Subject: Robot arm for coffee kiosks

Hello,

We supply handling units to builders of coffee kiosks. They now ask us for a barista: a six-axis robot arm with a gripper that carries paper cups between the coffee machines and the serving hatches. We expect to sell 600 a year, as a middle-priced product. Cost matters, but an arm that stops during opening hours costs our customers more.

The arm must carry 5 kg at its tool flange and reach 705 mm from its turning axis to the wrist centre. Stations stand all round it, so there can be no dead sector. Half a turn with a full cup should take 2 s at most. The forearm must roll at least 300° either way, and a position must repeat within 0.1 mm. Cups measure 62 to 72 mm across where they are held and weigh up to 0.5 kg full.

The base stands under the counter on the builder's steel stand, on four M10 bolts in a 160 mm square. The fixed part may reach 260 mm behind the turning axis, plugs not counted, 120 mm to the front and sides, and 200 mm up. Two people lift the arm in, so it may weigh 45 kg with its gripper. The tool flange must be ISO 9409-1-31.5-4-M5, because some builders fit tools of their own.

The control cabinet is separate and gives the motors 200 V and 1,450 W. Kiosks run unattended for up to 16 hours a day. Steam and coffee reach the arm, and staff wipe it down daily. The first axis needs the mechanical stop of ISO 10218-1. Technicians service the arm in the kiosk with hand tools.

Our maker is a machine-building shop. Tooling has to pay for itself at this volume, and each arm is put together by hand.

Regards

## Design

I number the axes JT1 to JT6 from the base. The worst static case is 5 kg with the arm level and straight. The flange face lies 78 mm past the wrist centre, so the payload alone loads the shoulder with 5 × 9.81 × 0.678 = 33 N m. With the links' own weight I estimate 86 to 90 N m, and that sizes the shoulder drive. The 0.1 mm sizes the kind of gear: one arcminute of play at 600 mm is 0.17 mm, so an ordinary planetary reducer is out. Every axis gets a strain wave gear.

**Links and motors**

The shoulder stands 105 mm in front of the turning axis, the lower arm is 280 long, and the forearm runs 310 to the wrist, on a line 80 off the elbow axis. That gives 105 + 280 + √(310² + 80²) = 705 mm. The 80 mm lets the forearm's drive sit above the elbow motor.

The supply allows 1,450 W, which I split into three motors of 400 W, two of 100 W and one of 50 W. All have brakes and absolute encoders.

For JT1, a motor on the axis under the gear would be simplest. But gear and motor stack to 172 mm, and they block the middle, where the cables must rise. So the motor stands beside the gear in a rear box and drives it by a belt at 137 mm centres. The gear is a hollow size 32 unit, 80:1. With pulleys of 30 and 40 teeth and 70% efficiency, it gives 1.27 × 106.7 × 0.7 = 95 N m. JT2 uses the same motor, belt and gear. A size 25 unit, rated 63 N m, would be overloaded there.

For JT3 I consider a motor in the lower arm with a belt up to the elbow. The elbow folds back between the arm's two prongs and sweeps the space that this motor needs. So the motor lies on the elbow axis, inside the elbow, and drives a size 25 unit directly. I expect about 36 N m against its 63.

Hub and elbow are each held on both sides: by the gear on the near side and by a thin 100 × 116 × 8 bearing on the far side. A one-sided arm would save two castings, but the 86 mm bores inside the far bearings are the harness's way through both joints.

JT4 is a hollow size 17 unit, driven by a belt and rated 16 N m. JT5's motor is 88 long and lies across the 96 mm wide forearm. It drives a flat unit rated 15 N m. JT6's motor sits in the wrist head and drives a size 14 cup set of 5.4 N m, so a 5 kg tool may hang 110 mm off that axis.

The tightest bolted joint is JT6's cup on the tool flange: 6 M3 × 2.2 kN × 0.15 × 8.5 mm = 17 N m of friction, only about the drive's peak. So two diamond pins back it up.

**A full turn and a stop**

A fixed stop would take its own width out of the circle. Instead, a lug on the turret swings a loose steel dog across a pocket in the base, from one polyurethane buffer to the other. The arm turns ±180° and stops about 3° later. In an overrun the dog bends. It is S355, 10 thick and 24 wide at the shoulder, so it yields right through at 24² × 10 / 4 × 355 = 511 N m. I estimate 127 J in the loaded arm at full speed, which bends it 127 / 511 = 0.25 rad, or 14°, before the motor's own spin is added. It is then replaced.

**Cables that twist**

The torsion cable I choose is rated ±360° a metre. Straight through the JT4 gear there is only about 240 mm, so a full turn would mean 1,500° a metre. I therefore wind the wrist's four cables into a loose coil of four turns round an acetal spool behind the gear. That puts about 1.12 m between the ties: 360 / 1.12 = 321° a metre. JT5 gets a short coil under the forearm cover, 145 / 0.422 = 344° a metre. At JT1 the trunk bows round inside the turret, 180 / 0.536 = 336° a metre, and JT2's own cables coil in the column's bore. At the elbow the cables form an S-shaped band between two flared guides. Acetal tubes keep them off the spinning gear bores.

The gripper's line is a spring cord outside the forearm.

**Making 600 a year**

Eight structural pieces are sand cast in A356, mostly with 5 to 6 mm walls, and milled where other pieces seat or turn. Die casting would need eight dies for 600 shots a year each. Machining from solid would waste most of each block. The castings get 1.2° of draft and 2.5 mm of stock on machined faces.

The covers are moulded in ABS, because their curves show; whether their moulds pay is still to be costed. Most close on 1.5 mm foam, which steel sleeves at the screws let squeeze to 1 mm and no further; the deck cover gets a silicone bead. The motor plates, belt guard and cable bridge are laser cut steel. The column, the hollow gears' pulleys and the flange parts are turned. Motors, their pulleys, gears, belts, bearings, seals and connectors are bought.

Under the turret a 140 mm lip seal runs on a hardened stainless ring, since a lip would wear a track into aluminium. O-rings and a second lip seal close the wrist.

The gripper is a bought 24 V parallel actuator with milled fingers. Each finger ends in a vee with smooth pads, which pushes the cup to the middle.

**Putting it together**

The base takes the JT1 gear from above and its motor, belt and guard from below. Column and turret follow, then the JT2 drive. The lower arm slides onto the gear before the far cheek closes the joint. Elbow, forearm and wrist are built on the bench and go on as one. The harness is drawn in and tied at its marks, the covers close, and the gripper goes on last.

For service, the belts tension by slots in the motor plates and the JT4 motor's bracket. With JT2's belt slack, no brake holds the arm and it can fall, so a plate must first lock the lower arm to the turret. It is 5 mm steel, about 105 × 115 mm, and comes in the box. With JT2 at 0 and the near covers and gaskets of shoulder and lower arm off, the two castings' rims lie in one plane, and four of the covers' own M4 screws hold the plate, two in each casting: the turret's top and front ones and the arm's two lowest. JT2's gear pulley and belt stand proud of the rims, so the plate's lower rear corner is cut off, 10 mm from the line through the turret's two screws. That clears the belt by about 7 mm. At 90 N m the worst of them carries about 750 N by my estimate, and an M4 shears at some 4 kN. If JT2's motor has failed in another position, two people must hold the arm while its brake is released and lift it there; that is to be tested. With the gripper's cord freed, the four wrist plugs pulled, their tie cut, the spool unscrewed and the JT4 motor lifted out, ten screws free the whole forearm.

**Check against the brief**

- Reach 705 mm: met.
- 5 kg: not shown yet. Standing still with the load's centre at the flange face, my estimate of 86 to 90 N m comes too close to JT2's 95. The links' moment and the cycle's effective torque must be worked out; above 95 N m, JT2 needs a larger belt reduction, which its gear allows up to 118.
- No dead sector, and the first-axis stop: range met at ±180°; the dog is to be tested. JT2 and JT3 have no hard stops and rely on the controller. Its limits on both must be safety-rated and cut the drives; whether the one encoder on each motor is enough for that must still be checked.
- Half a turn in 2 s: met on torque. It peaks at 180°/s of 360. The 127 J at full speed mean 6.4 kg m², and 6.4 × 3.14 rad/s² = 20 N m of 95, before the motor's own spin is added. But with the arm straight the cup is 0.92 m out, where 3.14² × 0.92 = 9.1 m/s² tilts the coffee by 43° and a full cup spills. The path must fold the arm in and tilt the cup with the wrist; it is to be worked out, then tested. At full speed the arm could injure customers or cleaners, so the kiosk needs hatch shutters and doors interlocked with the drives.
- Forearm roll 300°: met at the bare flange, ±360°. With the gripper on, the outside cord winds round the joint, so the usable roll is to be tested; below 300° the cord must be made longer. The gripper also holds JT5 to about ±120°, and a folded elbow narrows JT3 to JT5.
- Repeat within 0.1 mm: to be tested.
- Cups 62 to 72 mm: met; the pads take 55 to 80. Two jaws share the actuator's 40 N. At an estimated 17 N a jaw, after losses, four pads hold 4 × 9.8 × 0.3 = 11.8 N against 4.9 for a full cup at rest and 0.5 × √(9.8² + 9.1²) = 6.7 in the half turn at full reach. Grip on wet cups is to be tested.
- Base room: met, 229 behind, 102 in front, 98 to the sides, 176 up.
- Mass 45 kg: met, at about 37 kg with the gripper by my sum of the links. That is over my own target of 35.2.
- 200 V and 1,450 W: the voltage is met, and the motors' rated outputs add up to 1,450 W. With losses, all six at full output would draw more, so the controller must cap the sum of their outputs at 1,080 W. At an estimated 75% efficiency that draws 1,080 / 0.75 = 1,440 W. The draw with losses and peaks is to be tested, and the cap lowered if it exceeds 1,450 W.
- Stand and flange patterns: met, with four 11 mm holes for M10 on a 160 mm square, and four M5 on a 31.5 mm circle.
- Steam, wiping and 16 hours a day: to be tested. The coils are the weak spot, because their twist depends on how stiff the bought cable is. The life of gears and belts must still be worked out from the cycle.
- Service in the kiosk with hand tools: missed for JT1, unless the stand leaves the base's bottom plate open, because its motor and belt come out from below. The stand needs an opening the size of that plate, 267 × 108 mm, and room to lower the motor; can the builders give both? For the other axes it is to be tested.
- Volume: whether the eleven moulds pay at 600 a year isn't shown. Price: not costed. Both need quotes before release.

**Open points**

The model below doesn't show these yet:
- Holding up release: JT2's locking plate, which is still to be drawn, the interlocks, the safety-rated limits, the answer on the stand, JT2's torque, the full cup's path, the life of gears and belts, and the costing.

design.py (build123d, millimetres) builds the pieces and their assembly, and ends with product, the parts list, where each made piece names the folder of its shop programs. Its other words: bodies: what moves as one, the first standing still; joins: how the copies of a body hold; joints: a tree, each at 0 in the pose drawn; stops: copies that meet at the end of a range; couples: gears, screws, belts and cables; followers: pushed along until they touch; cables: drawn only; order: each copy with the way it comes from, and how far; show: about six seconds of the product at work; stands: false if it is held, hung or bolted down; mounted: what a wall, door or bench holds; pushed: stays until it is moved on; yearly: how many are made in a year; spec: the ratings, loads, sizes and flows of such a product; drives: what moves each axis; tools: tool points with their payload; unit: two parts of one bought reducer or screw. Part 1 of 5:

FILE: design.py
"""Six-axis barista arm, 5 kg, 705 mm reach, with a cup gripper."""

import math
from functools import cache
from typing import NamedTuple

from build123d import *


X, Y, Z = Vector(1, 0, 0), Vector(0, 1, 0), Vector(0, 0, 1)
UP = (Align.CENTER, Align.CENTER, Align.MIN)

# ---------------------------------------------------------------- axes
SHOULDER_X, SHOULDER_Z = 105, 295
ARM_LENGTH = 280
ELBOW_OFFSET = 80
FOREARM_LENGTH = 310
FLANGE_X = 78
POSE = {"JT1": -90, "JT2": -16, "JT3": -169, "JT4": 0, "JT5": 63, "JT6": 0}
LIMITS = {"JT1": (-180, 180), "JT2": (-80, 135), "JT3": (-172, 118), "JT4": (-360, 360), "JT5": (-145, 145), "JT6": (-360, 360)}

# Each link has its own frame; -y is its near side.
BASE = Rot(0, 0, -POSE["JT1"])
TURRET = Location()
ARM = Pos(SHOULDER_X, 0, SHOULDER_Z) * Rot(0, POSE["JT2"], 0)
ELBOW = ARM * Pos(0, 0, ARM_LENGTH) * Rot(0, -90 - POSE["JT3"], 0)
FOREARM = ELBOW * Pos(FOREARM_LENGTH, 0, ELBOW_OFFSET)
HEAD = FOREARM * Rot(0, -POSE["JT5"], 0)

# ---------------------------------------------------------------- general sizes
# An outline is a list of corners (u, v, radius), anticlockwise.
DRAFT = 1.2  # castings
WALL = 6  # castings
BLEND = 5  # where the bodies of a casting meet
STOCK = 2.5  # on machined faces of castings
SHELL = 2.5  # moulded covers
SHELL_BLEND = 1.2  # inside the arm covers and the wrist cap, where the wall of a screw's groove meets the shell
GATE, SMALL_GATE, GATE_LAND = (6, 1.6), (3, 1.3), 0.15  # width and depth of a cover's edge gate; how far the flat that it is cut against stands out
SHUT_OFF = 4  # lean of the faces along which a mould's cavity shuts on its core
GASKET, GASKET_FREE, GASKET_WIDTH = 1, 1.5, 4.5  # closed-cell foam, squeezed by a third
SLEEVE = {3: (4.2, 6.5, 0.5), 4: (5.5, 8, 1)}  # cover screws clamp flanged steel sleeves, which set the squeeze: body, flange, its thickness
SLEEVE_PRESS = 0.05
LEAD_IN = 0.5
LIP = 0.6  # a free seal lip is this much smaller than its shaft
SEAL_PRESS = 0.3
PLAY = 0.03  # of bonded and floating bearing rings in their seats, and of a dowel in the piece that comes off
FLOAT = 0.5  # end room of a floating bearing ring
NIP = 0.1  # a clamped bearing ring stands this proud of its seat
CORD, GROOVE = 1.5, (1.15, 2)  # O-rings; depth and width of their grooves
MARK = 1.2  # depth of the zero marks
FOIL, INLAY = 0.5, 0.4
PITCH = {3: 0.5, 4: 0.7, 5: 0.8, 6: 1, 8: 1, 9: 0.5, 12: 1.5, 20: 1.5, 28: 1.5}
CLEARANCE = {3: 3.4, 4: 4.5, 5: 5.5, 6: 6.6}
SPOT_FACE = {3: 6, 4: 8, 5: 9.5, 6: 11}
CAP_HEAD = {3: (5.5, 2.5), 4: (7, 3), 5: (8.5, 4), 6: (10, 5)}  # ISO 4762: head, key

# ---------------------------------------------------------------- base
BASE_R, BASE_TOP_R, BASE_TOP = 93, 83, 158
FOOT, FOOT_T, FOOT_HOLES, FOOT_HOLE_D, FOOT_SPOT_D = 196, 14, 160, 11, 20  # four M10 on a square of 160
BOX_X, BOX_HALF, BOX_TOP, BOX_BACK_T = -208, 61, 150, 10
BUMP, BUMP_TOP = (-189, -104, -36, 36, 30), 169  # outside the sweep of the turret's lug
FLOOR_Z, FLOOR_T = 47, 9
JT1_SEAT = 76
JT1_SEAL = (140, 152, 6)
TRACK_BORE, TRACK_LEAD = 131, (133, 7)  # the seal's hardened ring: its bore, and the diameter and length of its lead-in
BOTTOM_X, BOTTOM_HALF, BOTTOM_RIM, BOTTOM_T, BOTTOM_RECESS = (-191, 76), 54, 15, 3, 3.5
BOTTOM_LAND = 10  # the plate bears on this, and its gasket lies in a rebate inside it
PANEL_HALF, PANEL_Z, PANEL_RIM, PANEL_T = 53, (8, 142), 12, 4
POWER_SOCKET, SIGNAL_SOCKET, SOCKET_FLAT, SOCKET_Y, SOCKET_Z = 28, 20, 1, 21, 40
EARTH_Z = 63
BOARD, BOARD_HOLES, BOARD_Z, BOARD_T, STANDOFF = (78, 58), (70, 50), 99, 1.6, 10
HEADERS, TRUNK_HEADER, HEADER_HEIGHT, CELL_AT = [(-13 + 8 * k, -17) for k in range(6)], (-24, -15), 6, (0, 16)
GUARD_X, GUARD_HALF, GUARD_HIGH, GUARD_T, GUARD_POST, GUARD_SPOTS = (-30, 36.5), 31, 28, 1, 30, [(32, 15), (32, -15)]
# JT1's stop: the turret's lug swings a dog across a pocket onto a buffer, so that the full turn stays free.
# In an overrun the dog lies against the pocket's flanks and bends over its shoulder at 510 N m, 7 kN at the lug; it is then renewed.
# The 127 J of the loaded arm at full speed and reach bend it by 14 degrees, or 19 with the motor's spin.
DOG_X, DOG_Z, DOG_T, DOG_SWING = 84, 32, 10, 9
DOG_HEEL, DOG_TAPER, DOG_FLANK = 16, 4, 143  # radius, degrees a side, length
DOG_WASHER, DOG_PIVOT, DOG_EYE = (8.4, 16, 1.6), (8, 12), 8.5  # ISO 7089; shoulder of the screw, which the loose eye keeps free of the blow
DOG_BOSS, DOG_SHOULDER_Z, DOG_WALL = (60, 99, -42, 42, 5), 90, 7
DOG_PLAY, DOG_POCKET_ANGLE = 0.2, 6.5  # the flanks leave the dog 1.5 degrees on its buffers
BUFFER_AT, BUFFER_D, BUFFER_LONG = 35, 10, 12

# ---------------------------------------------------------------- turret
DRUM_R, DRUM_LOW, DECK_Z, DECK_T = 104, 185, 255, 4.5
LEDGE_R, LEDGE_Z, LEDGE_ANGLE = 99, 250, 26
NECK_R, NECK_Z = 82, 160
TURRET_FLOOR, TURRET_FLOOR_T, COLUMN_PILOT = 152, 11, 50
COLUMN_D, COLUMN_FOOT_D, COLUMN_BORE = 88, 104, 44  # the bore guides the JT1 coil of JT2's cables
APRON_X = 38  # where the slope between the cheeks meets the deck
LUG = [(-102, 161, 3), (-70, 161, 3), (-70, 196, 3), (-102, 196, 3)]
LUG_HALF, LUG_FLARE = 8, (18, 178, 187)  # half the width of its root, and the heights of the flare
CHAMFER_Z, CHAMFER_ANGLE, CHAMFER_X = 200, 20, 10  # the drum's lower edge is chamfered at the back, and less toward the cheeks
CHEEK = [(-60, 183, 12), (77, 178, 168), (183, 259, 81), (173, 361, 66), (59, 371, 69), (13, 264, 82), (-60, 260, 10)]
CHEEK_SPOTS = [(-47, 254), (-47, 191), (56, 189.5), (139, 233), (173, 301), (107, 360), (36, 303)]
CHEEK_IN, CHEEK_RIM, CHEEK_COVER, CHEEK_ROLL = 59, 82, 20, 18
FAR_CHEEK_IN, FAR_CHEEK_FLOOR, FAR_CHEEK_RIM, FAR_BOSS_D, FAR_BOSS_BLEND = 68, 76, 94, 136, 8
JT2_SEAT, JT2_PAD, JT2_MOTOR_Z = 49, 69, 219
HARNESS_WINDOW = (-34, 10, 188, 230, 12)
DECK_OPENING = (-74, 28, -40, 49, 22)
DISC_D, PATCH_D, PATCH_X, WELL_D = 60, 38, -2, 26
DECK_NEAR, DECK_FAR = 1.5 - CHEEK_IN, 67
DECK_BACK = (-108, 3, 85)  # the cover's back stands on the deck, flush with the ledge
BROW, BROW_HIGH = (-125, -70, -43, 43, 2), 9.3  # the cover's back stands out between two creases
DECK_ROWS = [(0, 0, 37.5), (3.2, 1.2, 33.5), (6, 3.5, 29.5), (8.2, 7.5, 25.5), (9.5, 12.5, 21.5), (10, 19, 18)]  # height, inset, front edge
DECK_EASE = [0, 0.5, 2, 4.5, 7, 7]  # each row's far edge draws in by this much more, to clear the far prong
STRAP_Y, STRAP_W, STRAP_T = (-45, 55), 18, 3

# ---------------------------------------------------------------- lower arm
FORK_IN, HUB_FACE = 55, 55.6
HUB = [(-95, -10, 73), (-12, -92.5, 73), (83.5, -37, 73), (47, 133, 8), (-10, 98.5, 40), (-46, 102, 6), (-39, 75, 25)]
PRONG = [(-13, 81, 71), (59, 78, 10), (39, 204, 151), (74, 277, 60), (46, 357, 61), (-43, 336, 73), (-85, 267, 76), (-50, 130, 91)]
PRONG_SPOTS = [(3, 339.5), (-58, 299), (-68, 228), (-51, 158), (-15, 98), (51, 86), (42, 150), (43, 220), (62.5, 286)]
PRONG_RIM, PRONG_COVER, PRONG_ROLL = 82, 18, 16
FAR_PRONG_COVER, FAR_PRONG_ROLL = 31, 14  # room for the JT3 loop of the harness
DIMPLES = [(0, ARM_LENGTH), (0, 160)]
EYE_AT, EYE_D = (64, -68, 127), 16  # boss for an M6 lifting eye, shut by a bolt and lock nut
HUB_PAD, HUB_PAD_Y = (-41, -31, 95, 102.5, 2), 10  # pad on the hub's ledge, run into the parting
HUB_WEB, HUB_END = 10, 12
JT3_SEAT, JT3_WEB = 57, 9
SUPPORT_BEARING, BEARING_Y, SPIGOT_BORE = (100, 116, 8), 57, 86
SUPPORT_PAD = 64
ARM_WAY, ARM_WAY_D, ARM_WAY_FLARE = (21, 97.5), 22, 2.5
GUIDE_X, GUIDE_R, GUIDE_WALL, GUIDE_EAR = (4, 20), 30, 2, (8, 12)  # from its tie: back and mouth; radius of its flanks; place of a screw

# ---------------------------------------------------------------- elbow
ELBOW_HALF, ELBOW_EDGE, ELBOW_WALL = 53, 12, 5
ELBOW_SIDE = [(-82, 110, 22), (-76, -73, 72), (73, -73, 70), (73, 29, 16), (128, 38, 36), (121, 112, 60), (98, 185, 22)]
SEAM_AT, SEAM_ANGLE = (2, 0, 84), 24
HUMP_ROWS = [(0, -90, 121, 53, 13), (11, -85, 118, 51.5, 17), (21, -80, 112, 50, 22), (30, -76, 100, 48.5, 27), (38, -71, 80, 46.5, 30),
             (45, -66, 57, 43.5, 32), (50, -59, 35, 38.5, 31), (53, -51, 16, 31, 26), (54.5, -41, -1, 21, 17)]  # height over the seam, rear, front, half width, corner
HUMP_SPOTS = [(u, s * 46.5) for u in (-70, -8, 53) for s in (1, -1)]
COLLAR_D, COLLAR_X = 96, 150
ELBOW_LUG = [(112, 115, 3), (144, 115, 3), (144, 135, 5), (112, 131, 3)]
BULKHEAD_X, JT4_SEAT = 110, 126
BULKHEAD_FACE, BULKHEAD_FACE_D = 112, 82  # seat of the JT4 gear's screws
JT4_MOTOR_X, JT4_MOTOR_Y = 77, -8
BRACKET_Z, BRACKET_T, BRACKET_BEND, BRACKET_X, BRACKET_Y = 85.5, 4, 2.5, 67.5, 34
BRACKET_SHELF, BRACKET_TAB_Z = (-12, 11, 39), 55  # rear end and sides; lower edge of the tab that is bent down from that end
SPOOL_AT, SPOOL_D, SPOOL_LENGTH, SPOOL_WALL = (3, 66), 40, 36, 2  # on the tab, it carries the JT4 coil of the wrist's cables
SPOOL_EYE, SPOOL_SPOTS = (15, 5), [(12, 6), (12, -6)]  # bore and length of the eye that leads them to the gear; its screws
JT4_COIL_R, JT4_COIL_PITCH, JT4_COIL_TURNS = 29, 9, 4
WRIST_SOCKET_AT = {(5, 1): (54, 31), (6, 1): (36, 31), (5, -1): (45, 19), (6, -1): (27, 19)}  # by axis and plug
BRIDGE_ANGLE, BRIDGE_Y, BRIDGE_T, BRIDGE_HALF, BRIDGE_X = 30, 84, 2, 20, (-50.5, -29, 38)  # carries the harness over the JT3 encoder: foot, riser, end
BRIDGE_LANE, BRIDGE_WING = 15, (18, 32)  # its tie lies this far off the middle, on a wing: length and outer edge
GLAND_AT = (70, -14, 2)

# ---------------------------------------------------------------- forearm and wrist
ROOT_X, ROOT_LENGTH, ROOT_TAPER, ROOT_SPIGOT, ROOT_WEB = COLLAR_X + 1 - FOREARM_LENGTH, 56, 15, 84, 8
FORK = [(-138, -32, 20), (41, -43, 39), (41, 43, 39), (-138, 32, 20)]
FORK_SPOTS = [(x, s * z) for x, z in ((-116, 28), (-56, 32), (-11, 35), (30.5, 20)) for s in (1, -1)]
FORK_GAP, FORK_RIM, FORK_COVER, FORK_ROLL, FORK_SHELL, CROTCH_X = 34, 48, 13, 11, 2, -78
FORK_FLOOR, FORK_TROUGH, WINDOW_X = 41, 23, (-132, -84)
CROTCH_CAP, CROTCH_R = (47, 4), 8.5
HEAD_HALF, HEAD_D, NOSE_D, TAIL_X, NOSE_X, WRIST_CAP = 33, 66, 64, -34, 54, 21
JT5_FACE, JT5_WEB = 27, 3
WRIST_BEARING, TRUNNION_D, TRUNNION_BORE, TRUNNION_FLANGE = (25, 37, 7), 38, 19, (53, 3)  # 6805
JT6_MOTOR_X, JT6_SEAT, MOTOR_POCKET, CHANNEL = 25, 31.5, 42, (26.5, 14)
GRIP_X, GRIP_HALF, GRIP_LANE, GRIP_SQUEEZE = (-26, -20), 10, (22.8, 3.5), 0.4  # a split grommet on the JT6 cables, squeezed between the head and the motor
SPLINE_D, SPLINE_W, CUP_PD, CUP_DEPTH, CUP_BOSS = 50, 6, 35.56, 18.5, (23, 11, 3)  # size 14 cup set
SPLINE_RELIEF = (51, 1.5)  # undercut at the floor of the circular spline's seat, where the motor's taps run out: diameter, width
KEEPER_D, KEEPER_T = 24, 1  # under the flexspline's screws; it shuts the dowels in
ROLLER_BEARING, ROLLER_X, FLANGE_SEAL = (25, 41, 8), 58, (40, 47, 4)
RETAINER_T, RING_SHOULDER, FLANGE_STEP, HOUSING_PILOT = 3, 37, 30, 5
FLANGE_D, FLANGE_T, FLANGE_PCD, FLANGE_RECESS = 40, 9.5, 31.5, (20, 3)  # ISO 9409-1-31.5-4-M5

# ---------------------------------------------------------------- gripper
ADAPTER_D, ADAPTER_X = 56, (74, 91)
SHELF_END, SHELF_HALF, SHELF_Z, UPRIGHT = 164, 30, (-3, 2), (7, 27)
SHELF_PIN_SUNK = 2  # so that the dowels' holes in the upright are blind
HOOD = [(102.5, -SHELF_HALF, 22), (SHELF_END, -SHELF_HALF, 12), (SHELF_END, SHELF_HALF, 12), (102.5, SHELF_HALF, 22)]
HOOD_HEIGHT, HOOD_ROLL, HOOD_SPOTS = 28, 7, [(129, 0), (146, 0)]
ACTUATOR_X, ACTUATOR_HALF, JAW_Z = (92, 150), 40, -24
JAW_END, JAW_Y, JAW_HALF, STROKE = 176, (32, 48), 19, 22
FINGER_X, FINGER_T, FINGER_Z, BLADE_H = (153, 184), 7, (-45, -4), 20
CUP_X, CUP_D, VEE_ANGLE, VEE_RUN = 219, 72, 30, 23.5
PAD, PAD_AT = (14, 18, 2), 19  # smooth enough for the vee to push a cup to its middle
COIL_D, CORD_D, COIL_PITCH, TIE_X, TIE = 17, 6, 7.5, -64, (3.6, 1)


# ---------------------------------------------------------------- bought drives
class Gear(NamedTuple):
    """A closed strain wave unit. Its flange stands on z = 0, the output looks up, the input down."""
    name: str
    size: int
    ratio: int
    rated: float
    peak: float
    flange: tuple  # diameter, thickness, bolt circle, screws, thread
    body: float
    depth: float
    height: float
    output: tuple  # diameter, bolt circle, screws, thread
    shaft: float
    bore: float
    tail: float
    input: tuple  # diameter, bolt circle, thread
    grams: tuple  # housing, rollers, seal, output, flexspline, wave generator


class Motor(NamedTuple):
    """An AC servo motor with brake and encoder. Its face lies on z = 0, the shaft looks up, the plugs along x."""
    watts: int
    torque: float
    square: float
    corner: float
    lengths: tuple  # flange, stator, brake, encoder
    encoder: tuple  # diameter, flat for the plugs
    pilot: tuple
    pcd: float
    screws: int
    shaft: tuple  # diameter, length, key
    grams: int


class Belt(NamedTuple):
    pitch: int
    width: int
    teeth: int
    driver: int
    driven: int

    def radius(self, teeth):
        return teeth * self.pitch / (2 * math.pi)

    @property
    def centres(self):
        step, free = self.radius(self.driven) - self.radius(self.driver), self.pitch * (self.teeth - (self.driver + self.driven) / 2)
        return (free + math.sqrt(free ** 2 - 8 * step ** 2)) / 4


GEAR_32 = Gear("Hollow gear", 32, 80, 118, 304, (136, 11, 126, 12, 5), 115, 32.5, 25, (97, 72, 12, 5), 44, 36, 7, (54, 45, 4), (2350, 70, 3, 760, 55, 630))
GEAR_25 = Gear("Gear", 25, 80, 63, 137, (115, 9, 102, 12, 4), 90, 25, 21, (76, 57, 12, 4), 28, 14, 0, (), (1200, 34, 2, 580, 32, 290))
GEAR_17 = Gear("Hollow gear", 17, 50, 16, 34, (84, 7, 74, 12, 3), 64, 28.5, 20, (54, 40, 12, 3), 24, 19, 7, (32, 25.5, 3), (640, 12, 1.5, 240, 19, 130))
FLAT_17 = Gear("Flat gear", 17, 80, 15, 29, (66, 5, 60, 8, 3), 54, 2, 19, (44, 28, 8, 3), 8, 0, 10.5, (), (150, 7, 1, 135, 12, 60))
OUTPUT_PROUD, OUTPUT_PILOT, TUBE_FLANGE = 3, 2, 2

MOTOR_400 = Motor(400, 1.27, 60, 8, (7, 55, 30, 22), (48, 16), (50, 3), 70, 4, (14, 30, 5), 1500)
MOTOR_100 = Motor(100, 0.32, 40, 5, (5, 41, 24, 18), (34, 11), (30, 2), 46, 2, (8, 17.5, 3), 600)
MOTOR_50 = MOTOR_100._replace(watts=50, torque=0.16, lengths=(5, 29, 24, 18), grams=480)  # the same 40 mm servo face: pilot 30, bolt circle 46
PLUG, PLUG_Y = {1: (10, 12, 14), -1: (8, 8, 12)}, {1: 4.5, -1: -6.5}  # 1: power and brake, -1: encoder; neither fits the other's socket
PLUG_NOSE = 5
# Round push-pull plugs, each of which passes the forearm's tube beside the other three cables.
WRIST_PLUG, WRIST_NOSE = (9, 23), (6, 9)  # diameter and length of the body, and of what enters the socket
WRIST_SOCKET, WRIST_COLLAR, WRIST_NUT = (9, 16), (11, 1.5), (11, 2)  # thread and its length; diameter or width, and thickness

JT1_BELT = JT2_BELT = Belt(5, 9, 90, 30, 40)
JT4_BELT, JT5_BELT = Belt(3, 6, 56, 24, 40), Belt(3, 6, 96, 24, 24)
HTD = {5: dict(back=1.17, land=0.57, groove=3.2, depth=2.2, tooth=[(0.58, 1.94), (1.07, 1.6), (1.44, 0.97), (1.55, 0)]),
       3: dict(back=0.8, land=0.38, groove=2.05, depth=1.3, tooth=[(0.35, 1.15), (0.65, 0.94), (0.88, 0.55), (0.97, 0)])}
MOTOR_PULLEY = {5: (12.5, 1, 51, 8, 30), 3: (8.5, 0.75, 26, 0, 0)}  # width, rim, rim diameter, hub length, hub diameter
GEAR_PULLEY = {5: (11, 3, 4), 3: (8, 3, 5)}  # width, pilot depth, web
LARGE_PLATE = dict(t=5, tongue=(62, 20), slots=[(x, y) for x in (41, 54) for y in (12, -12)], thread=5, slot=5.5)
SMALL_PLATE = dict(t=5, tongue=(58, 20), slots=[(x, y) for x in (37, 50) for y in (14, -14)], thread=3, slot=3.6)
TENSION = 2  # a motor slides this far each way

JT1_MOTOR_X = -JT1_BELT.centres
JT2_MOTOR_X = SHOULDER_X - math.sqrt(JT2_BELT.centres ** 2 - (SHOULDER_Z - JT2_MOTOR_Z) ** 2)
JT4_MOTOR_Z = ELBOW_OFFSET + math.sqrt(JT4_BELT.centres ** 2 - JT4_MOTOR_Y ** 2)
JT5_MOTOR_X = -JT5_BELT.centres


def seat(at, axis, x=None, turn=0):
    """A place whose z runs along axis."""
    return Plane(at, x_dir=x or (Y if abs(axis.X) > 0.9 else X), z_dir=axis).location * Rot(0, 0, turn)


# Where the drives sit, each in the frame of the link that carries it.
JT1_GEAR = seat((0, 0, JT1_SEAT), Z, turn=15)
JT1_MOTOR = seat((JT1_MOTOR_X, 0, FLOOR_Z), -Z)
JT2_GEAR = seat((SHOULDER_X, -JT2_SEAT, SHOULDER_Z), Y)
JT2_MOTOR = seat((JT2_MOTOR_X, -JT2_PAD, JT2_MOTOR_Z), -Y)
JT3_GEAR = seat((0, -JT3_SEAT, 0), -Y, turn=BRIDGE_ANGLE + 90)
JT3_MOTOR = JT3_GEAR * Pos(0, 0, -GEAR_25.depth)
JT4_GEAR = seat((JT4_SEAT, 0, ELBOW_OFFSET), X, turn=15)
JT4_MOTOR = seat((JT4_MOTOR_X, JT4_MOTOR_Y, JT4_MOTOR_Z), X, -Y)
JT5_GEAR = seat((0, -JT5_FACE - FLAT_17.height, 0), Y)
JT5_MOTOR = seat((JT5_MOTOR_X, -FORK_FLOOR, 0), -Y)
JT6_GEAR = seat((JT6_SEAT, 0, 0), X, turn=15)
JT6_MOTOR = seat((JT6_MOTOR_X, 0, 0), X)
# And their outputs, each in the frame of the link that it moves.
JT1_OUTPUT = JT1_GEAR
JT2_OUTPUT = seat((0, -JT2_SEAT, 0), Y)
JT3_OUTPUT = seat((0, -JT3_SEAT, ARM_LENGTH), -Y)
JT4_OUTPUT = seat((JT4_SEAT - FOREARM_LENGTH, 0, 0), X)
JT5_OUTPUT = JT5_GEAR
TOOL_AXIS = seat((0, 0, 0), X)
SEAM = Plane(SEAM_AT, x_dir=X.rotate(Axis.Y, -SEAM_ANGLE), z_dir=Z.rotate(Axis.Y, -SEAM_ANGLE))
PANEL = seat((BOX_X - GASKET, 0, 0), X)  # z looks into the base, y up
DOG = seat((DOG_X, 0, DOG_Z), X)
BRIDGE = seat((0, 0, 0), Y, turn=-BRIDGE_ANGLE)
SPOOL = seat((BRACKET_SHELF[0] - SPOOL_LENGTH, *SPOOL_AT), X)  # on its open rim
WRIST_SOCKETS = {key: Pos(x, y, BRACKET_Z + BRACKET_T) for key, (x, y) in WRIST_SOCKET_AT.items()}


# ---------------------------------------------------------------- screws and pins
DOWEL, SMALL_DOWEL = (5, 10), (3, 10)
DOWEL_NAMES = {DOWEL: "Dowel", SMALL_DOWEL: "Small dowel"}
DIAMOND_NAMES = {DOWEL: "Diamond pin", SMALL_DOWEL: "Small diamond pin"}
DIAMOND_LAND, DIAMOND_ANGLE, DIAMOND_STEP = 0.2, 70, 1  # as DIN 6321 C: width of the two lands, in diameters; angle between the flats that leave each; head less shank
SCREW_KINDS = {"ISO4762": "Screw", "ISO10642": "Countersunk screw", "ISO4026": "Set screw"}


class Screws(NamedTuple):
    """A set of like screws: where their threads begin, the way they go in, and the thickness that they clamp."""
    spots: list
    way: Vector
    size: int
    length: float
    grip: float
    through: float = 0  # the wall, if it is tapped right through
    kind: str = "ISO4762"

    @property
    def thread(self):
        return self.through or math.ceil(2 * (self.length - self.grip + 1.5 * PITCH[self.size]) - 0.01) / 2

    @property
    def tapped(self):
        return self.thread + 2 * PITCH[self.size] * bool(self.through)

    @property
    def drilled(self):
        return self.tapped + 1.75 * PITCH[self.size]

    @property
    def name(self):
        return f"{SCREW_KINDS[self.kind]} M{self.size}x{self.length:g}"

    @property
    def sleeve(self):
        return f"Sleeve M{self.size}x{sleeve_length(self.size):g}"

    def at(self, place):
        return self._replace(spots=[(place * Pos(p)).position for p in self.spots], way=heading(place, self.way))


class Pins(NamedTuple):
    """Dowels that stand half in each of two pieces, and the way they are pressed in. Beside a pilot they are diamond pins, which only clock the joint."""
    spots: list
    way: Vector
    size: int
    length: float
    diamond: bool = False

    @property
    def name(self):
        return (DIAMOND_NAMES if self.diamond else DOWEL_NAMES)[self.size, self.length]

    @property
    def shanks(self):
        return self._replace(size=self.size - DIAMOND_STEP)

    def at(self, place):
        return Screws.at(self, place)


class Mark(NamedTuple):
    """A V-groove from a point of a face that looks along up."""
    start: Vector
    run: Vector
    up: Vector


class Tie(NamedTuple):
    """A cable tie with an eye for a screw. It stands on z = 0 of its place, and the cables run along x."""
    place: Location
    half: tuple  # half the width and half the height of its bundle

    @property
    def eye(self):
        return Vector(0, -self.half[0] - 6.5, 0)

    def along(self, x):
        """A point on the middle line of its bundle."""
        return (self.place * Pos(x, 0, TIE[1] + self.half[1])).position

    def screw(self, length, through=0):
        return Screws([self.eye], -Z, 3, length, TIE[1], through).at(self.place)


def heading(place, way):
    return (place * Pos(way)).position - place.position


def circle(pcd, count, z=0.0, start=0.0):
    return [Vector(pcd / 2, 0, z).rotate(Axis.Z, start + 360 * k / count) for k in range(count)]


def polar(r, angle, z=0.0):
    return Vector(r, 0, z).rotate(Axis.Z, angle)


def across(spots, y):
    return [Vector(x, y, z) for x, z in spots]


def flat(spots, z=0.0):
    return [Vector(x, y, z) for x, y in spots]


def flange_screws(gear, length):
    _, t, pcd, count, size = gear.flange
    return Screws(circle(pcd, count), -Z, size, length, t)


def output_screws(gear, length, grip):
    _, pcd, count, size = gear.output
    return Screws(circle(pcd, count, gear.height), -Z, size, length, grip)


def output_pins(gear, dowel, count=1):
    """Midway between two screws of the output. They are pressed into the link and slip into the gear, so that its bearing takes no press."""
    _, pcd, screws, _ = gear.output
    return Pins(circle(pcd, count, gear.height, 180 / screws), Z, *dowel, diamond=True)


def pulley_screws(gear, belt):
    _, pcd, size = gear.input
    return Screws(circle(pcd, 6, -gear.depth - gear.tail), Z, size, 8, GEAR_PULLEY[belt.pitch][2])


def motor_screws(motor, length, through=0):
    return Screws(circle(motor.pcd, motor.screws, start=45), Z, 4, length, motor.lengths[0], through)


def plate_screws(plate, length, through):
    return Screws(flat(plate["slots"]), -Z, plate["thread"], length, plate["t"], through)


def cable_size(joint, hand):
    return 3 if hand < 1 else 5 if joint < 3 else 4


def sleeve_length(size):
    return size - 0.5 + GASKET


def cover_screws(spots, way, size):
    return Screws(spots, way, size, 2 * size + 2, sleeve_length(size))


OUTPUT_THREADS = {GEAR_32: output_screws(GEAR_32, 20, HUB_WEB), GEAR_25: output_screws(GEAR_25, 16, JT3_WEB),
                  GEAR_17: output_screws(GEAR_17, 12, ROOT_WEB), FLAT_17: output_screws(FLAT_17, 8, JT5_WEB)}
OUTPUT_PINS = {GEAR_32: output_pins(GEAR_32, DOWEL), GEAR_25: output_pins(GEAR_25, DOWEL), GEAR_17: output_pins(GEAR_17, SMALL_DOWEL), FLAT_17: output_pins(FLAT_17, SMALL_DOWEL, 2)}
LARGE_MOTOR_SCREWS = motor_screws(MOTOR_400, 12, LARGE_PLATE["t"])
SMALL_MOTOR_SCREWS = motor_screws(MOTOR_100, 10, SMALL_PLATE["t"])
JT4_MOTOR_SCREWS = Screws(circle(MOTOR_100.pcd, MOTOR_100.screws, BRACKET_T, 45), Z, 4, 14, MOTOR_100.lengths[0] + BRACKET_T, BRACKET_T)  # through the bracket into the nut plate

JT1_FLANGE_SCREWS = flange_screws(GEAR_32, 20).at(JT1_GEAR)
JT1_PLATE_SCREWS = plate_screws(LARGE_PLATE, 14, FLOOR_T).at(JT1_MOTOR)
BOTTOM_SCREWS = Screws(flat([(x, s * (BOTTOM_HALF - 6.5)) for x in (-174, -96, -18, 60) for s in (1, -1)], BOTTOM_RECESS), Z, 3, 8, BOTTOM_T, kind="ISO10642")
PANEL_SCREWS = Screws(flat([(s * (PANEL_HALF - 6), z) for z in (18, 75, 132) for s in (1, -1)], GASKET), Z, 4, 10, PANEL_T + GASKET)
BOARD_SPOTS = [(s * BOARD_HOLES[0] / 2, BOARD_Z + t * BOARD_HOLES[1] / 2) for s in (1, -1) for t in (1, -1)]
STANDOFF_SCREWS = Screws(flat(BOARD_SPOTS), Z, 3, 8, PANEL_T)
BOARD_SCREWS = Screws(flat(BOARD_SPOTS, STANDOFF), -Z, 3, 6, BOARD_T)
EARTH_SCREW = Screws([Vector(0, EARTH_Z, 0)], -Z, 4, 5, 1, PANEL_T)
BASE_EARTHS = Screws(flat([(-82, 31.5), (-66, 31.5)], 10), Z, 4, 8, EARTH_SCREW.grip, 8)
GUARD_POSTS = Screws(flat(GUARD_SPOTS, LARGE_PLATE["t"]), -Z, 3, 4.5, 0, LARGE_PLATE["t"])
GUARD_SCREWS = Screws(flat(GUARD_SPOTS, LARGE_PLATE["t"] + GUARD_POST), -Z, 3, 6, GUARD_T)
DOG_SCREW = Screws([DOG.position], -X, 6, 11, 0, 12)
BUFFER_SPOTS = [Vector(s * (DOG_HEEL + BUFFER_D / 2), BUFFER_AT).rotate(Axis.Z, s * (DOG_TAPER - DOG_SWING)) for s in (1, -1)]
FOOT_SPOTS = [(s * FOOT_HOLES / 2, t * FOOT_HOLES / 2) for s in (1, -1) for t in (1, -1)]
FOOT_PINS = Pins(flat([(s * 55, t * 88) for s in (1, -1) for t in (1, -1)]), Z, 6, 2 * FOOT_T + 4)
TOOLING_D = 5.5  # holes under the gears' flanges that clamp base and turret on the mill
BASE_TOOLING = [circle(GEAR_32.flange[2], 12, JT1_SEAT + STOCK)[k] for k in (1, 5, 7, 11)]
TURRET_TOOLING = [(JT2_GEAR * Pos(p)).position for p in circle(GEAR_32.flange[2], 12, JT2_SEAT - JT2_PAD - STOCK, 105)[:3]]

JT1_OUTPUT_SCREWS = output_screws(GEAR_32, 70, TURRET_FLOOR + TURRET_FLOOR_T - JT1_SEAT - GEAR_32.height).at(JT1_OUTPUT)
# The two front bolts lie under the deck cover's rim, where the turret stays shut: they are sunk in the column
TURRET_SCREWS = JT1_OUTPUT_SCREWS._replace(spots=JT1_OUTPUT_SCREWS.spots[1:-1])
COLUMN_SCREWS = JT1_OUTPUT_SCREWS._replace(spots=[JT1_OUTPUT_SCREWS.spots[k] for k in (0, -1)], length=50, grip=42)
JT1_PIN = OUTPUT_PINS[GEAR_32].at(JT1_OUTPUT)
COLUMN_PIN = JT1_PIN.at(Pos(0, 0, TURRET_FLOOR - JT1_SEAT - GEAR_32.height) * Rot(0, 0, 180))._replace(way=-Z)
JT2_FLANGE_SCREWS = flange_screws(GEAR_32, 20).at(JT2_GEAR)
JT2_PLATE_SCREWS = plate_screws(LARGE_PLATE, 12, 0).at(JT2_MOTOR)
CHEEK_SCREWS = cover_screws(across(CHEEK_SPOTS, -CHEEK_RIM), Y, 4)
FAR_CHEEK_SCREWS = cover_screws(across(CHEEK_SPOTS, FAR_CHEEK_RIM), -Y, 4)
CHEEK_BOLTS = Screws(across([(-44, 210), (-44, 236), (26, 199), (22, 238)], FAR_CHEEK_IN), -Y, 6, 20, FAR_CHEEK_FLOOR - FAR_CHEEK_IN, HUB_END)
CHEEK_PINS = Pins(across([(-20, 241), (46, 206)], FAR_CHEEK_IN), -Y, *DOWEL)
STRAP_SCREWS = Screws(flat([(PATCH_X, y) for y in STRAP_Y], DECK_Z), -Z, 3, 8, STRAP_T, DECK_T, "ISO10642")
DECK_SCREWS = Screws(flat([(PATCH_X, y) for y in (7, -7)], DECK_Z + STRAP_T), -Z, 3, 6, 3, STRAP_T)

JT2_OUTPUT_SCREWS = OUTPUT_THREADS[GEAR_32].at(JT2_OUTPUT)
JT3_OUTPUT_SCREWS = OUTPUT_THREADS[GEAR_25].at(JT3_OUTPUT)
JT2_PIN, JT3_PIN = OUTPUT_PINS[GEAR_32].at(JT2_OUTPUT), OUTPUT_PINS[GEAR_25].at(JT3_OUTPUT)
PRONG_SCREWS = cover_screws(across(PRONG_SPOTS, -PRONG_RIM), Y, 4)
FAR_PRONG_SCREWS = cover_screws(across(PRONG_SPOTS, PRONG_RIM), -Y, 4)
PRONG_BOLTS = Screws(across([(1, 95.5), (40.5, 98), (37, 116.5)], FORK_IN), -Y, 6, 20, SUPPORT_PAD - FORK_IN, HUB_END)
PRONG_PINS = Pins(across([(37, 86.5)], FORK_IN), -Y, *DOWEL)
EYE_SCREW, FAR_EYE_SCREW = (Screws([Vector(EYE_AT[0], s * EYE_AT[1], EYE_AT[2])], -X.rotate(Axis.Z, -s * DRAFT), 6, 16, 5.2) for s in (1, -1))
ARM_EARTH = Screws([Vector(-24, 74, 200)], -Y, 4, 8, EARTH_SCREW.grip)

JT3_FLANGE_SCREWS = flange_screws(GEAR_25, 16).at(JT3_GEAR)
JT3_MOTOR_SCREWS = motor_screws(MOTOR_400, 12).at(Pos(0, 0, -GEAR_25.depth))
# The JT4 gear is bolted from inside the elbow, so that it comes off with the forearm; the two lowest holes lie out of a driver's reach.
JT4_FLANGE_THREADS = Screws(flange_screws(GEAR_17, 0).spots, Z, GEAR_17.flange[4], 20, JT4_SEAT - BULKHEAD_FACE, GEAR_17.flange[1])
JT4_FLANGE_SCREWS = JT4_FLANGE_THREADS._replace(spots=JT4_FLANGE_THREADS.spots[:8] + JT4_FLANGE_THREADS.spots[10:]).at(JT4_GEAR)
BRACKET_SCREWS = Screws(flat([(BRACKET_X, s * BRACKET_Y) for s in (1, -1)], BRACKET_Z), -Z, 5, 12, BRACKET_T, 10)
BRIDGE_SCREWS = Screws([polar((SPIGOT_BORE + SUPPORT_BEARING[0]) / 4, 180 + s * 10, BEARING_Y + SUPPORT_BEARING[2]) for s in (1, -1)], -Z, 3, 8, BRIDGE_T)
HUMP_SCREWS = cover_screws(flat(HUMP_SPOTS), -Z, 4).at(SEAM.location)
GLAND_THREAD = Screws([Vector(GLAND_AT)], -X, 12, 8, 0, 8)

JT4_OUTPUT_SCREWS = OUTPUT_THREADS[GEAR_17].at(JT4_OUTPUT)
JT4_PIN = OUTPUT_PINS[GEAR_17].at(JT4_OUTPUT)
JT5_FLANGE_SCREWS = Screws(circle(*FLAT_17.flange[2:4], FLAT_17.flange[1]), Z, 3, 10, FLAT_17.flange[1], FORK_FLOOR - FORK_GAP).at(JT5_GEAR)
JT5_PLATE_SCREWS = plate_screws(SMALL_PLATE, 10, FORK_FLOOR - FORK_GAP).at(JT5_MOTOR)
TRUNNION = seat((0, FORK_FLOOR, 0), Y)
TRUNNION_SCREWS = Screws(circle(46, 4, start=45), -Z, 3, 8, TRUNNION_FLANGE[1], FORK_FLOOR - FORK_GAP)
FORK_SCREWS = cover_screws(across(FORK_SPOTS, -FORK_RIM), Y, 3)
FAR_FORK_SCREWS = cover_screws(across(FORK_SPOTS, FORK_RIM), -Y, 3)

JT5_OUTPUT_SCREWS = OUTPUT_THREADS[FLAT_17].at(JT5_OUTPUT)
JT5_PINS = OUTPUT_PINS[FLAT_17].at(JT5_OUTPUT)
JT6_MOTOR_SCREWS = motor_screws(MOTOR_50, 10, JT6_SEAT - JT6_MOTOR_X).at(JT6_MOTOR)
SPLINE_SCREWS = Screws(circle(44, 6), -Z, 3, 12, SPLINE_W, JT6_SEAT - JT6_MOTOR_X)
CUP_SCREWS = Screws(circle(17, 6, ROLLER_X + 0.2, 15), Z, 3, 12, ROLLER_X + 0.2 - JT6_SEAT - SPLINE_W - CUP_DEPTH + CUP_BOSS[2] + KEEPER_T)
CUP_PINS = Pins(circle(18.5, 2, ROLLER_X, 45), Z, *SMALL_DOWEL, diamond=True)
NOSE_SCREWS = Screws(circle(57, 8, NOSE_X, 22.5), -Z, 3, 20, ROLLER_X + ROLLER_BEARING[2] + RETAINER_T - NOSE_X)
WRIST_CAP_AT = seat((TAIL_X, 0, 0), -X)
WRIST_CAP_SPOTS = [(0, 26.5), (0, -26.5)]
WRIST_CAP_SCREWS = cover_screws(flat(WRIST_CAP_SPOTS), -Z, 3).at(WRIST_CAP_AT)

TOOL_SCREWS = Screws(circle(FLANGE_PCD, 4, FLANGE_X, 45), -Z, 5, 12, 7)
TOOL_PIN = Pins(circle(FLANGE_PCD, 1, FLANGE_X, -90), Z, *DOWEL, diamond=True)
SHELF_SCREWS = Screws(flat([(21.5, 8), (-21.5, 8), (0, 22)], ADAPTER_X[1]), -Z, 4, 12, UPRIGHT[0])
ACTUATOR_SCREWS = Screws(flat([(x, y) for x in (116, 138) for y in (17, -17)], SHELF_Z[0]), -Z, 4, 12, SHELF_Z[1] - SHELF_Z[0])
SHELF_PINS = Pins(flat([(10, 21), (-10, 21)], ADAPTER_X[1] - SHELF_PIN_SUNK), -Z, *SMALL_DOWEL)
ACTUATOR_PINS = Pins(flat([(127, 17), (127, -17)], SHELF_Z[0]), Z, *SMALL_DOWEL)
HOOD_SCREWS = Screws(flat(HOOD_SPOTS, SHELF_Z[1]), -Z, 3, 6, 2, SHELF_Z[1] - SHELF_Z[0])
FINGER_SCREWS = Screws(across([(x, JAW_Z + z) for x in (159, 171) for z in (13, -13)], -JAW_Y[1]), Y, 4, 10, 3)

# Every cable is held on both sides of each joint that it crosses
BASE_TIE = Tie(Rot(0, 0, 22) * Pos(-45, 0, 9), (9.7, 6.3))
TURRET_TIE = Tie(Rot(0, 0, -20) * Pos(-50, 0, 170), (4.2, 2.5))
CHEEK_TIE = Tie(seat((38, 92, 248), Y, turn=-35), (9.7, 3.7))
PRONG_TIE = Tie(seat((19, PRONG_RIM, 131), Y, turn=-135), CHEEK_TIE.half[::-1])  # the JT3 loop stands on edge, so that it bends the easy way
BRIDGE_TIE = Tie(BRIDGE * Pos(BRIDGE_X[2] - 4, BRIDGE_LANE, BRIDGE_Y + BRIDGE_T), PRONG_TIE.half)
ELBOW_TIE = Tie(seat((BRACKET_SHELF[0], SPOOL_AT[0] + JT4_COIL_R, BRACKET_Z - BRACKET_BEND - 4), -X, Z), (4.3, 4.3))
WRIST_TIES = {joint: Tie(seat((-72, FORK_RIM, s * 16.5), Y, X * s), (4.1, 2.1)) for joint, s in ((5, -1), (6, 1))}
BASE_TIE_SCREW = Screws([BASE_TIE.eye + Z * TIE[1]], Z, 3, 6, TIE[1], 6).at(BASE_TIE.place)
TURRET_TIE_SCREW, CHEEK_TIE_SCREW, PRONG_TIE_SCREW = (tie.screw(6) for tie in (TURRET_TIE, CHEEK_TIE, PRONG_TIE))
WRIST_TIE_SCREWS = WRIST_TIES[5].screw(6)._replace(spots=[tie.screw(6).spots[0] for tie in WRIST_TIES.values()])
ELBOW_TIE_SCREW, BRIDGE_TIE_SCREW = ELBOW_TIE.screw(5, BRACKET_T), BRIDGE_TIE.screw(4, BRIDGE_T)
PRONG_GUIDE, BRIDGE_GUIDE = PRONG_TIE.place, BRIDGE_TIE.place * Rot(0, 0, 180)
GUIDE_SCREWS = Screws(flat([(GUIDE_EAR[0], s * GUIDE_EAR[1]) for s in (1, -1)]), -Z, 3, 8, GUIDE_WALL)
PRONG_GUIDE_SCREWS, BRIDGE_GUIDE_SCREWS = GUIDE_SCREWS.at(PRONG_GUIDE), GUIDE_SCREWS._replace(length=5, through=BRIDGE_T).at(BRIDGE_GUIDE)

SPOOL_SCREWS = Screws(flat(SPOOL_SPOTS, SPOOL_LENGTH), Z, 3, 6, SPOOL_WALL, BRACKET_T)
TIE_SEAT = 13

# Zero marks: those of an axis line up when it stands at 0, which tells the motor's turn
JT1_MARK_ANGLE, JT3_MARK_ANGLE = -140, 35
BASE_MARK = Mark(polar(BASE_TOP_R - 3.5, JT1_MARK_ANGLE, BASE_TOP), polar(5, JT1_MARK_ANGLE), Z)
NECK_MARK = Mark(polar(NECK_R - 4, JT1_MARK_ANGLE, NECK_Z), BASE_MARK.run, -Z)
CHEEK_MARK, HUB_MARK = Mark(Vector(SHOULDER_X, 1 - CHEEK_IN, SHOULDER_Z + 72), Y * -9, Z), Mark(Vector(0, -HUB_FACE, 69), Z * 7, -Y)
PRONG_MARK = Mark(Vector(0, FORK_IN, ARM_LENGTH) + (Z * 62).rotate(Axis.Y, -JT3_MARK_ANGLE), (Z * 4).rotate(Axis.Y, -JT3_MARK_ANGLE), -Y)
ELBOW_MARK = Mark(Vector(64, ELBOW_HALF, 0).rotate(Axis.Y, -JT3_MARK_ANGLE), (X * 9).rotate(Axis.Y, -JT3_MARK_ANGLE), Y)
COLLAR_MARK, ROOT_MARK = Mark(Vector(COLLAR_X + 1, -COLLAR_D / 2, ELBOW_OFFSET), X * -9, -Y), Mark(Vector(ROOT_X - 1, -COLLAR_D / 2, 0), X * 9, -Y)
FORK_MARK, NOSE_MARK = Mark(Vector(FORK[1][0], FORK_GAP - 1, 0), Y * 9, X), Mark(Vector(NOSE_X + 1, NOSE_D / 2, 0), X * -12, Y)
RETAINER_MARK = Mark(Vector(NOSE_D / 2 - 3, 0, ROLLER_X + ROLLER_BEARING[2] + RETAINER_T), X * 4, Z)
FLANGE_MARK, ADAPTER_MARK = Mark(Vector(FLANGE_D / 2 - 3, 0, FLANGE_X), X * 4, Z), Mark(Vector(ADAPTER_D / 2 - 3, 0, ADAPTER_X[0]), X * 4, -Z)


# ---------------------------------------------------------------- shaping helpers
SLOPE = math.tan(math.radians(DRAFT))
CUT = Mode.SUBTRACT


def side(y):
    """The plane of a link's side outline."""
    return Plane.XZ.offset(-y)


def level(z):
    return Plane.XY.offset(z)


def front(x):
    return Plane.YZ.offset(x)


def outline(corners, plane=Plane.XY, inset=0.0):
    """Straight lines and tangent arcs round the corners, drawn in by inset."""
    arcs, spots = [], [Vector(c[0], c[1]) for c in corners]
    for k, here in enumerate(spots):
        a, b = (here - spots[k - 1]).normalized(), (spots[(k + 1) % len(spots)] - here).normalized()
        turn = math.atan2(a.cross(b).Z, a.dot(b))
        inward, hand = Z.cross(a + b).normalized(), math.copysign(1, turn)
        corner = here + inward * (inset / math.cos(turn / 2))
        radius = max(corners[k][2] - hand * inset, min(corners[k][2], 4))
        run = radius * math.tan(abs(turn) / 2)
        arcs.append((corner - a * run, corner + inward * (hand * radius * (1 / math.cos(turn / 2) - 1)), corner + b * run))
    assert all((arc[0] - arcs[k - 1][2]).dot(spots[k] - spots[k - 1]) > 0 for k, arc in enumerate(arcs)), f"arcs overlap in {corners} at {inset}"
    return plane * Wire([e for k, arc in enumerate(arcs) for e in (Edge.make_line(arcs[k - 1][2], arc[0]), Edge.make_three_point_arc(*arc))])


def oblong(u0, u1, v0, v1, radius):
    return [(u0, v0, radius), (u1, v0, radius), (u1, v1, radius), (u0, v1, radius)]


def prism(corners, planes, start, end, inset=0.0, draft=DRAFT, edge=0):
    """The outline from planes(start) to planes(end), narrowing by the draft, its far edge rounded."""
    way = planes(end).origin - planes(start).origin
    solid = Solid.make_loft([outline(corners, planes(start), inset), outline(corners, planes(end), inset + way.length * math.tan(math.radians(draft)))], ruled=True)
    return solid.fillet(edge, solid.faces().sort_by(Axis((0, 0, 0), way))[-1].edges()) if edge else solid


def drafted(x0, x1, z0, z1):
    """A block that is drafted both ways from a parting at y = 0."""
    return prism(oblong(x0, x1, z0, z1, 1), side, 0, 120) + prism(oblong(x0, x1, z0, z1, 1), side, 0, -120)


def peg(at, way, d, length, draft=0.0):
    """A round boss or bore that starts at a point and runs along way."""
    plane = Plane(at, z_dir=way)
    return Solid.make_cone(d / 2, d / 2 - length * math.tan(math.radians(draft)), length, plane) if draft else Solid.make_cylinder(d / 2, length, plane)


def block(x0, x1, y0, y1, z0, z1):
    return Solid.make_box(x1 - x0, y1 - y0, z1 - z0, Plane((x0, y0, z0)))


def turned(profile, place=Location()):
    """A half section of (diameter, height), revolved about z."""
    section = Face(Wire.make_polygon([(d / 2, 0, z) for d, z in profile]))
    return place * Solid.revolve(section, 360, Axis.Z)


def ring(bore, d, z0, z1, place=Location()):
    return turned([(bore, z0), (d, z0), (d, z1), (bore, z1)], place)


def bore(place, steps, over=0.01):
    """Cuts a stepped bore down from z = 0 of place: steps of (diameter, depth), each with a lead-in."""
    profile, top = [(0, over), (steps[0][0] + 2 * LEAD_IN, over)], 0
    for d, depth in steps:
        profile += [(d + 2 * LEAD_IN, top), (d, top - LEAD_IN), (d, -depth)]
        top = -depth
    profile[1:3] = [(steps[0][0] + 2 * (LEAD_IN + over), over)]
    add(turned([*profile, (0, top)], place), mode=CUT)


def tap(*sets):
    """Cuts the tapped holes of these screws, each with its drilled run-out."""
    for s in sets:
        core = s.size - PITCH[s.size]
        profile = [(0, -0.2), (s.size, -0.2), (s.size, s.tapped), (core, s.tapped), (core, s.drilled), (0, s.drilled + 0.18 * core)]
        add([turned(profile, Plane(p, z_dir=s.way).location) for p in s.spots], mode=CUT)


def clear(screws, sunk=0.0):
    """Cuts the clearance holes of these screws, and spot faces or counterbores that rise by sunk."""
    d, g = CLEARANCE[screws.size], screws.grip
    if screws.kind == "ISO10642":
        head = [(d, g - (2.24 * screws.size - d) / 2), (2.24 * screws.size + 0.4, g + 0.2), (0, g + 0.2)]
    elif sunk:
        head = [(d, g), (SPOT_FACE[screws.size], g), (SPOT_FACE[screws.size], g + sunk), (0, g + sunk)]
    else:
        head = [(d, g + 0.2), (0, g + 0.2)]
    add([turned([(0, -0.2), (d, -0.2), *head], Plane(p, z_dir=-screws.way).location) for p in screws.spots], mode=CUT)


def ream(pins, play=0.0, through=0.0):
    """Cuts the dowel holes, to both sides of the joint: with play in the piece that comes off, and right through a wall so thick."""
    deep = (through or pins.length / 2) + 1
    add([peg(p - pins.way * deep, pins.way, pins.size + play, 2 * deep) for p in pins.spots], mode=CUT)


def notch(*marks):
    for mark in marks:
        plane = Plane(mark.start + mark.run / 2, x_dir=mark.run, z_dir=mark.up)
        with BuildPart() as vee:
            for half in (0.03, MARK + 0.8):
                with BuildSketch(plane.offset(half - MARK)):
                    SlotCenterToCenter(mark.run.length, 2 * half)
            loft(ruled=True)
        add(vee.part, mode=CUT)


def tie_bosses(screws, high):
    return [peg(p - screws.way * 1.5, screws.way, TIE_SEAT - 3, high + 1.5, -3) for p in screws.spots]


def tie_seat(*sets):
    """Spot faces and taps the seats of harness ties and earth tags, which stay bare of paint."""
    add([peg(p, -s.way, TIE_SEAT, STOCK) for s in sets for p in s.spots], mode=CUT)
    tap(*sets)


def tray(corners, spots, rim, floor, wall=WALL):
    """The pocket under a side cover, with a boss left at each screw."""
    way = Y if floor > rim else -Y
    mouth = rim - way.Y * (STOCK + 1)
    with BuildPart() as pocket:
        add(prism(corners, side, mouth, floor, wall, 2, edge=3))
        for p in across(spots, floor):
            out = outline(corners, side(floor)).distance_to_with_closest_points(p)[1] - p
            add(seat(p, -way, out) * prism(oblong(-6.5, 12, -8.5, 8.5, 7), level, -1, abs(floor - mouth) + 1, draft=2), mode=CUT)
    return pocket.part


def dome(corners, height, roll, wall=0.0):
    """A side cover's body on z = 0: its edge rolls over by roll. With wall, the room inside."""
    turns = [math.radians(a) for a in range(6, 85, 13)]
    rise = [(math.sin(t) - math.sin(turns[0])) / (math.sin(turns[-1]) - math.sin(turns[0])) for t in turns]
    draw = [(math.cos(turns[0]) - math.cos(t)) / (math.cos(turns[0]) - math.cos(turns[-1])) for t in turns]
    return Solid.make_loft([outline(corners, level((height - wall) * h), wall + (roll - wall) * d) for h, d in zip(rise, draw)])


class Moulding(NamedTuple):
    """A cover on z = 0: what the cavity forms, what the core forms, the core's pins, and the gate's place, width and depth."""
    outside: Solid
    room: Solid
    pins: list
    gate: tuple = ()

    def gated(self, way, size=GATE, land=GATE_LAND):
        """The gate is on the edge that lies furthest along way, clear of the face that seats."""
        rim, (wide, deep) = self.outside.faces().sort_by(Axis.Z)[0].outer_wire(), size
        place = seat(rim.distance_to_with_closest_points(rim.bounding_box().center() + way * 1e5)[1], Z, way)
        outside = self.outside + place * prism(oblong(-1.5, land, -wide / 2 - 1, wide / 2 + 1, 0.5), level, 0, deep + 0.2, draft=1) if land else self.outside
        return self._replace(outside=outside, gate=(place, wide, deep))


def screwed(body, room, rim, spots, size, height, blend=0.0):
    """Gives a cover a groove for each screw, open toward its rim, and the wall round it."""
    grooves, bosses, w, floor = [], [], CAP_HEAD[size][0] / 2 + 0.7, cover_screws(spots, -Z, size).grip - GASKET - SLEEVE[size][2]
    for p in flat(spots):
        place = Plane(p, x_dir=rim.distance_to_with_closest_points(p)[1] - p, z_dir=Z)
        grooves.append(place * prism(oblong(-w, 20, -w, w, w - 0.2), level, floor, height + 1, draft=-0.8))
        bosses.append(place * prism(oblong(-w - 2, 24, -w - 2, w + 2, w + 1.8), level, -1, height + 1, draft=-0.8))
    with BuildPart() as hollow:
        add(room)
        add(bosses, mode=CUT)
        if blend:
            fillet(hollow.edges(Select.NEW).filter_by_position(Axis.Z, 0.1, height), blend)
    return Moulding(body.cut(*grooves), hollow.solid(), [peg(p - Z, Z, SLEEVE[size][0] - SLEEVE_PRESS, floor + 2) for p in flat(spots)])


def cover(form, mirrored=False):
    with BuildPart() as shell:
        add(form.outside)
        add(form.room, mode=CUT)
        add(form.pins, mode=CUT)
        if mirrored:
            mirror(about=Plane.XZ, mode=Mode.REPLACE)
    return shell.part


def gasket(corners, spots, sleeve, width=GASKET_WIDTH):
    """Its holes clear sleeves of this diameter."""
    with BuildPart() as sheet:
        with BuildSketch():
            add(Face(outline(corners, inset=0.3), [outline(corners, inset=0.3 + width)]))
            with Locations(*spots):
                Circle(sleeve / 2 + 3.5)
                Circle(sleeve / 2 + 0.25, mode=CUT)
            add(Face(outline(corners, inset=0.4)), mode=Mode.INTERSECT)
        extrude(amount=GASKET_FREE)
    return sheet.part


# ---------------------------------------------------------------- castings
# Each has its outer body as cast, the room that its core forms, and then the machining.
def plate_recess(x, v):
    """The room in which a large motor's plate slides, and the window that the motor passes."""
    half = MOTOR_400.square / 2 + 1
    reach, wide = LARGE_PLATE["tongue"]
    return oblong(x, x + reach + TENSION + 1, v - wide - 1, v + wide + 1, 6.5), oblong(x - half - TENSION, x + half + TENSION, v - half, v + half, 8.5)


def spigot():
    """Machines the far side of a hub: the support bearing's seat, its shoulder and the cable bore."""
    d, _, wide = SUPPORT_BEARING
    end = BEARING_Y + wide
    add(turned([(d + 4, FORK_IN), (d + 40, FORK_IN), (d + 40, end + 10), (0, end + 10), (0, end), (d - 2 * LEAD_IN, end), (d - PLAY, end - LEAD_IN), (d - PLAY, BEARING_Y), (d + 4, BEARING_Y)], seat((0, 0, 0), Y)), mode=CUT)
    bore(seat((0, end, 0), Y), SPIGOT_STEPS)


SPIGOT_STEPS = [(SPIGOT_BORE, 25)]
SPIGOT_END = BEARING_Y + SUPPORT_BEARING[2]
BOTTOM = oblong(*BOTTOM_X, -BOTTOM_HALF, BOTTOM_HALF, 16)
PANEL_EDGE = oblong(-PANEL_HALF, PANEL_HALF, *PANEL_Z, 8)
BOX = oblong(BOX_X - STOCK - 2.5, -30, -BOX_HALF, BOX_HALF, 8)
BASE_MOUTH_STEPS = [(JT1_SEAL[1], JT1_SEAL[2]), (JT1_SEAL[1] - 6, 16)]
JT1_STEPS = [(GEAR_32.body, JT1_SEAT - FLOOR_Z + STOCK + 1)]


def dog_pocket():
    """A vee round the dog's heel, whose flanks are rounded off at the shoulders."""
    r, high = DOG_HEEL + DOG_PLAY, DOG_SHOULDER_Z - DOG_Z
    low, top = (Vector(r, v).rotate(Axis.Z, -DOG_POCKET_ANGLE) for v in (1 - r, high))
    half = [(low.X, low.Y, 12), (top.X, top.Y, 6), (top.X + 40, top.Y + 40, 11)]
    return half + [(-u, v, radius) for u, v, radius in half[::-1]]


@cache
def base_body():
    with BuildPart() as body:
        add(turned([(0, -STOCK), (2 * BASE_R, -STOCK), (2 * BASE_TOP_R, BASE_TOP + STOCK), (0, BASE_TOP + STOCK)]))
        add(prism(BOX, level, -STOCK, BOX_TOP, edge=6))
        fillet(body.edges(Select.NEW).filter_by_position(Axis.Z, 0, BASE_TOP), BLEND)
        add(prism(oblong(-FOOT / 2, FOOT / 2, -FOOT / 2, FOOT / 2, 16), level, -STOCK, FOOT_T + 1.5, draft=3, edge=3))
        fillet(body.edges(Select.NEW).filter_by_position(Axis.Z, 0, BASE_TOP), 3)
        add(prism(oblong(*BUMP), level, BOX_TOP - 1, BUMP_TOP, draft=5, edge=6))  # room for the JT1 encoder
        add(prism(oblong(*DOG_BOSS), level, -STOCK, DOG_SHOULDER_Z + STOCK, edge=2))  # for the JT1 stop
    return body.part


@cache
def base_room():
    low, high = FOOT_T - 2, BASE_TOP - 14
    with BuildPart() as room:
        add(turned([(0, low), (2 * (BASE_R - WALL - 1), low), (2 * (BASE_TOP_R - WALL + 1), high - 8), (141, high), (141, BASE_TOP + STOCK + 1), (0, BASE_TOP + STOCK + 1)]))
        add(prism(oblong(BOX_X + BOX_BACK_T, -30, WALL - BOX_HALF, BOX_HALF - WALL, 6), level, low, BOX_TOP - WALL, edge=3))
        add(prism(oblong(*BUMP), level, BOX_TOP - 10, BUMP_TOP - WALL, WALL, 3, 3))
        add(block(JT1_MOTOR_X - 22, 100, -100, 100, FLOOR_Z - STOCK, FLOOR_Z + FLOOR_T), mode=CUT)  # floor, open at the back for the harness
        add(peg((0, 0, FLOOR_Z), Z, GEAR_32.flange[0] + 6, JT1_SEAT + STOCK - FLOOR_Z, 2), mode=CUT)  # seat of the gear
        add(block(DOG_X - DOG_WALL, 100, -100, 100, 0, BASE_TOP), mode=CUT)  # wall behind the stop dog
        add(peg(DOG.position, -X, 20, DOG_SCREW.through, 10), mode=CUT)
        add(peg((0, 0, low + 5), Z, GEAR_32.body - 2 * STOCK, JT1_SEAT))
        add(prism(plate_recess(JT1_MOTOR_X, 0)[1], level, low + 5, JT1_SEAT, STOCK, 0))
        add(prism(BOTTOM, level, low + 1, -STOCK - 1, BOTTOM_RIM, 0))
        add(prism(PANEL_EDGE, front, BOX_X + BOX_BACK_T + 5, BOX_X - 10, PANEL_RIM, 0))
        for lugs, hand in ((BASE_TIE_SCREW, -1), (BASE_EARTHS, 1)):  # for the harness and the earth wires
            add([prism(oblong(x - 5, x + 5, *sorted((hand * (BOTTOM_HALF - 3), y - hand * 5)), 4.5), level, z - 1.5, z + lugs.through, draft=0) for x, y, z in lugs.spots], mode=CUT)
    return room.part
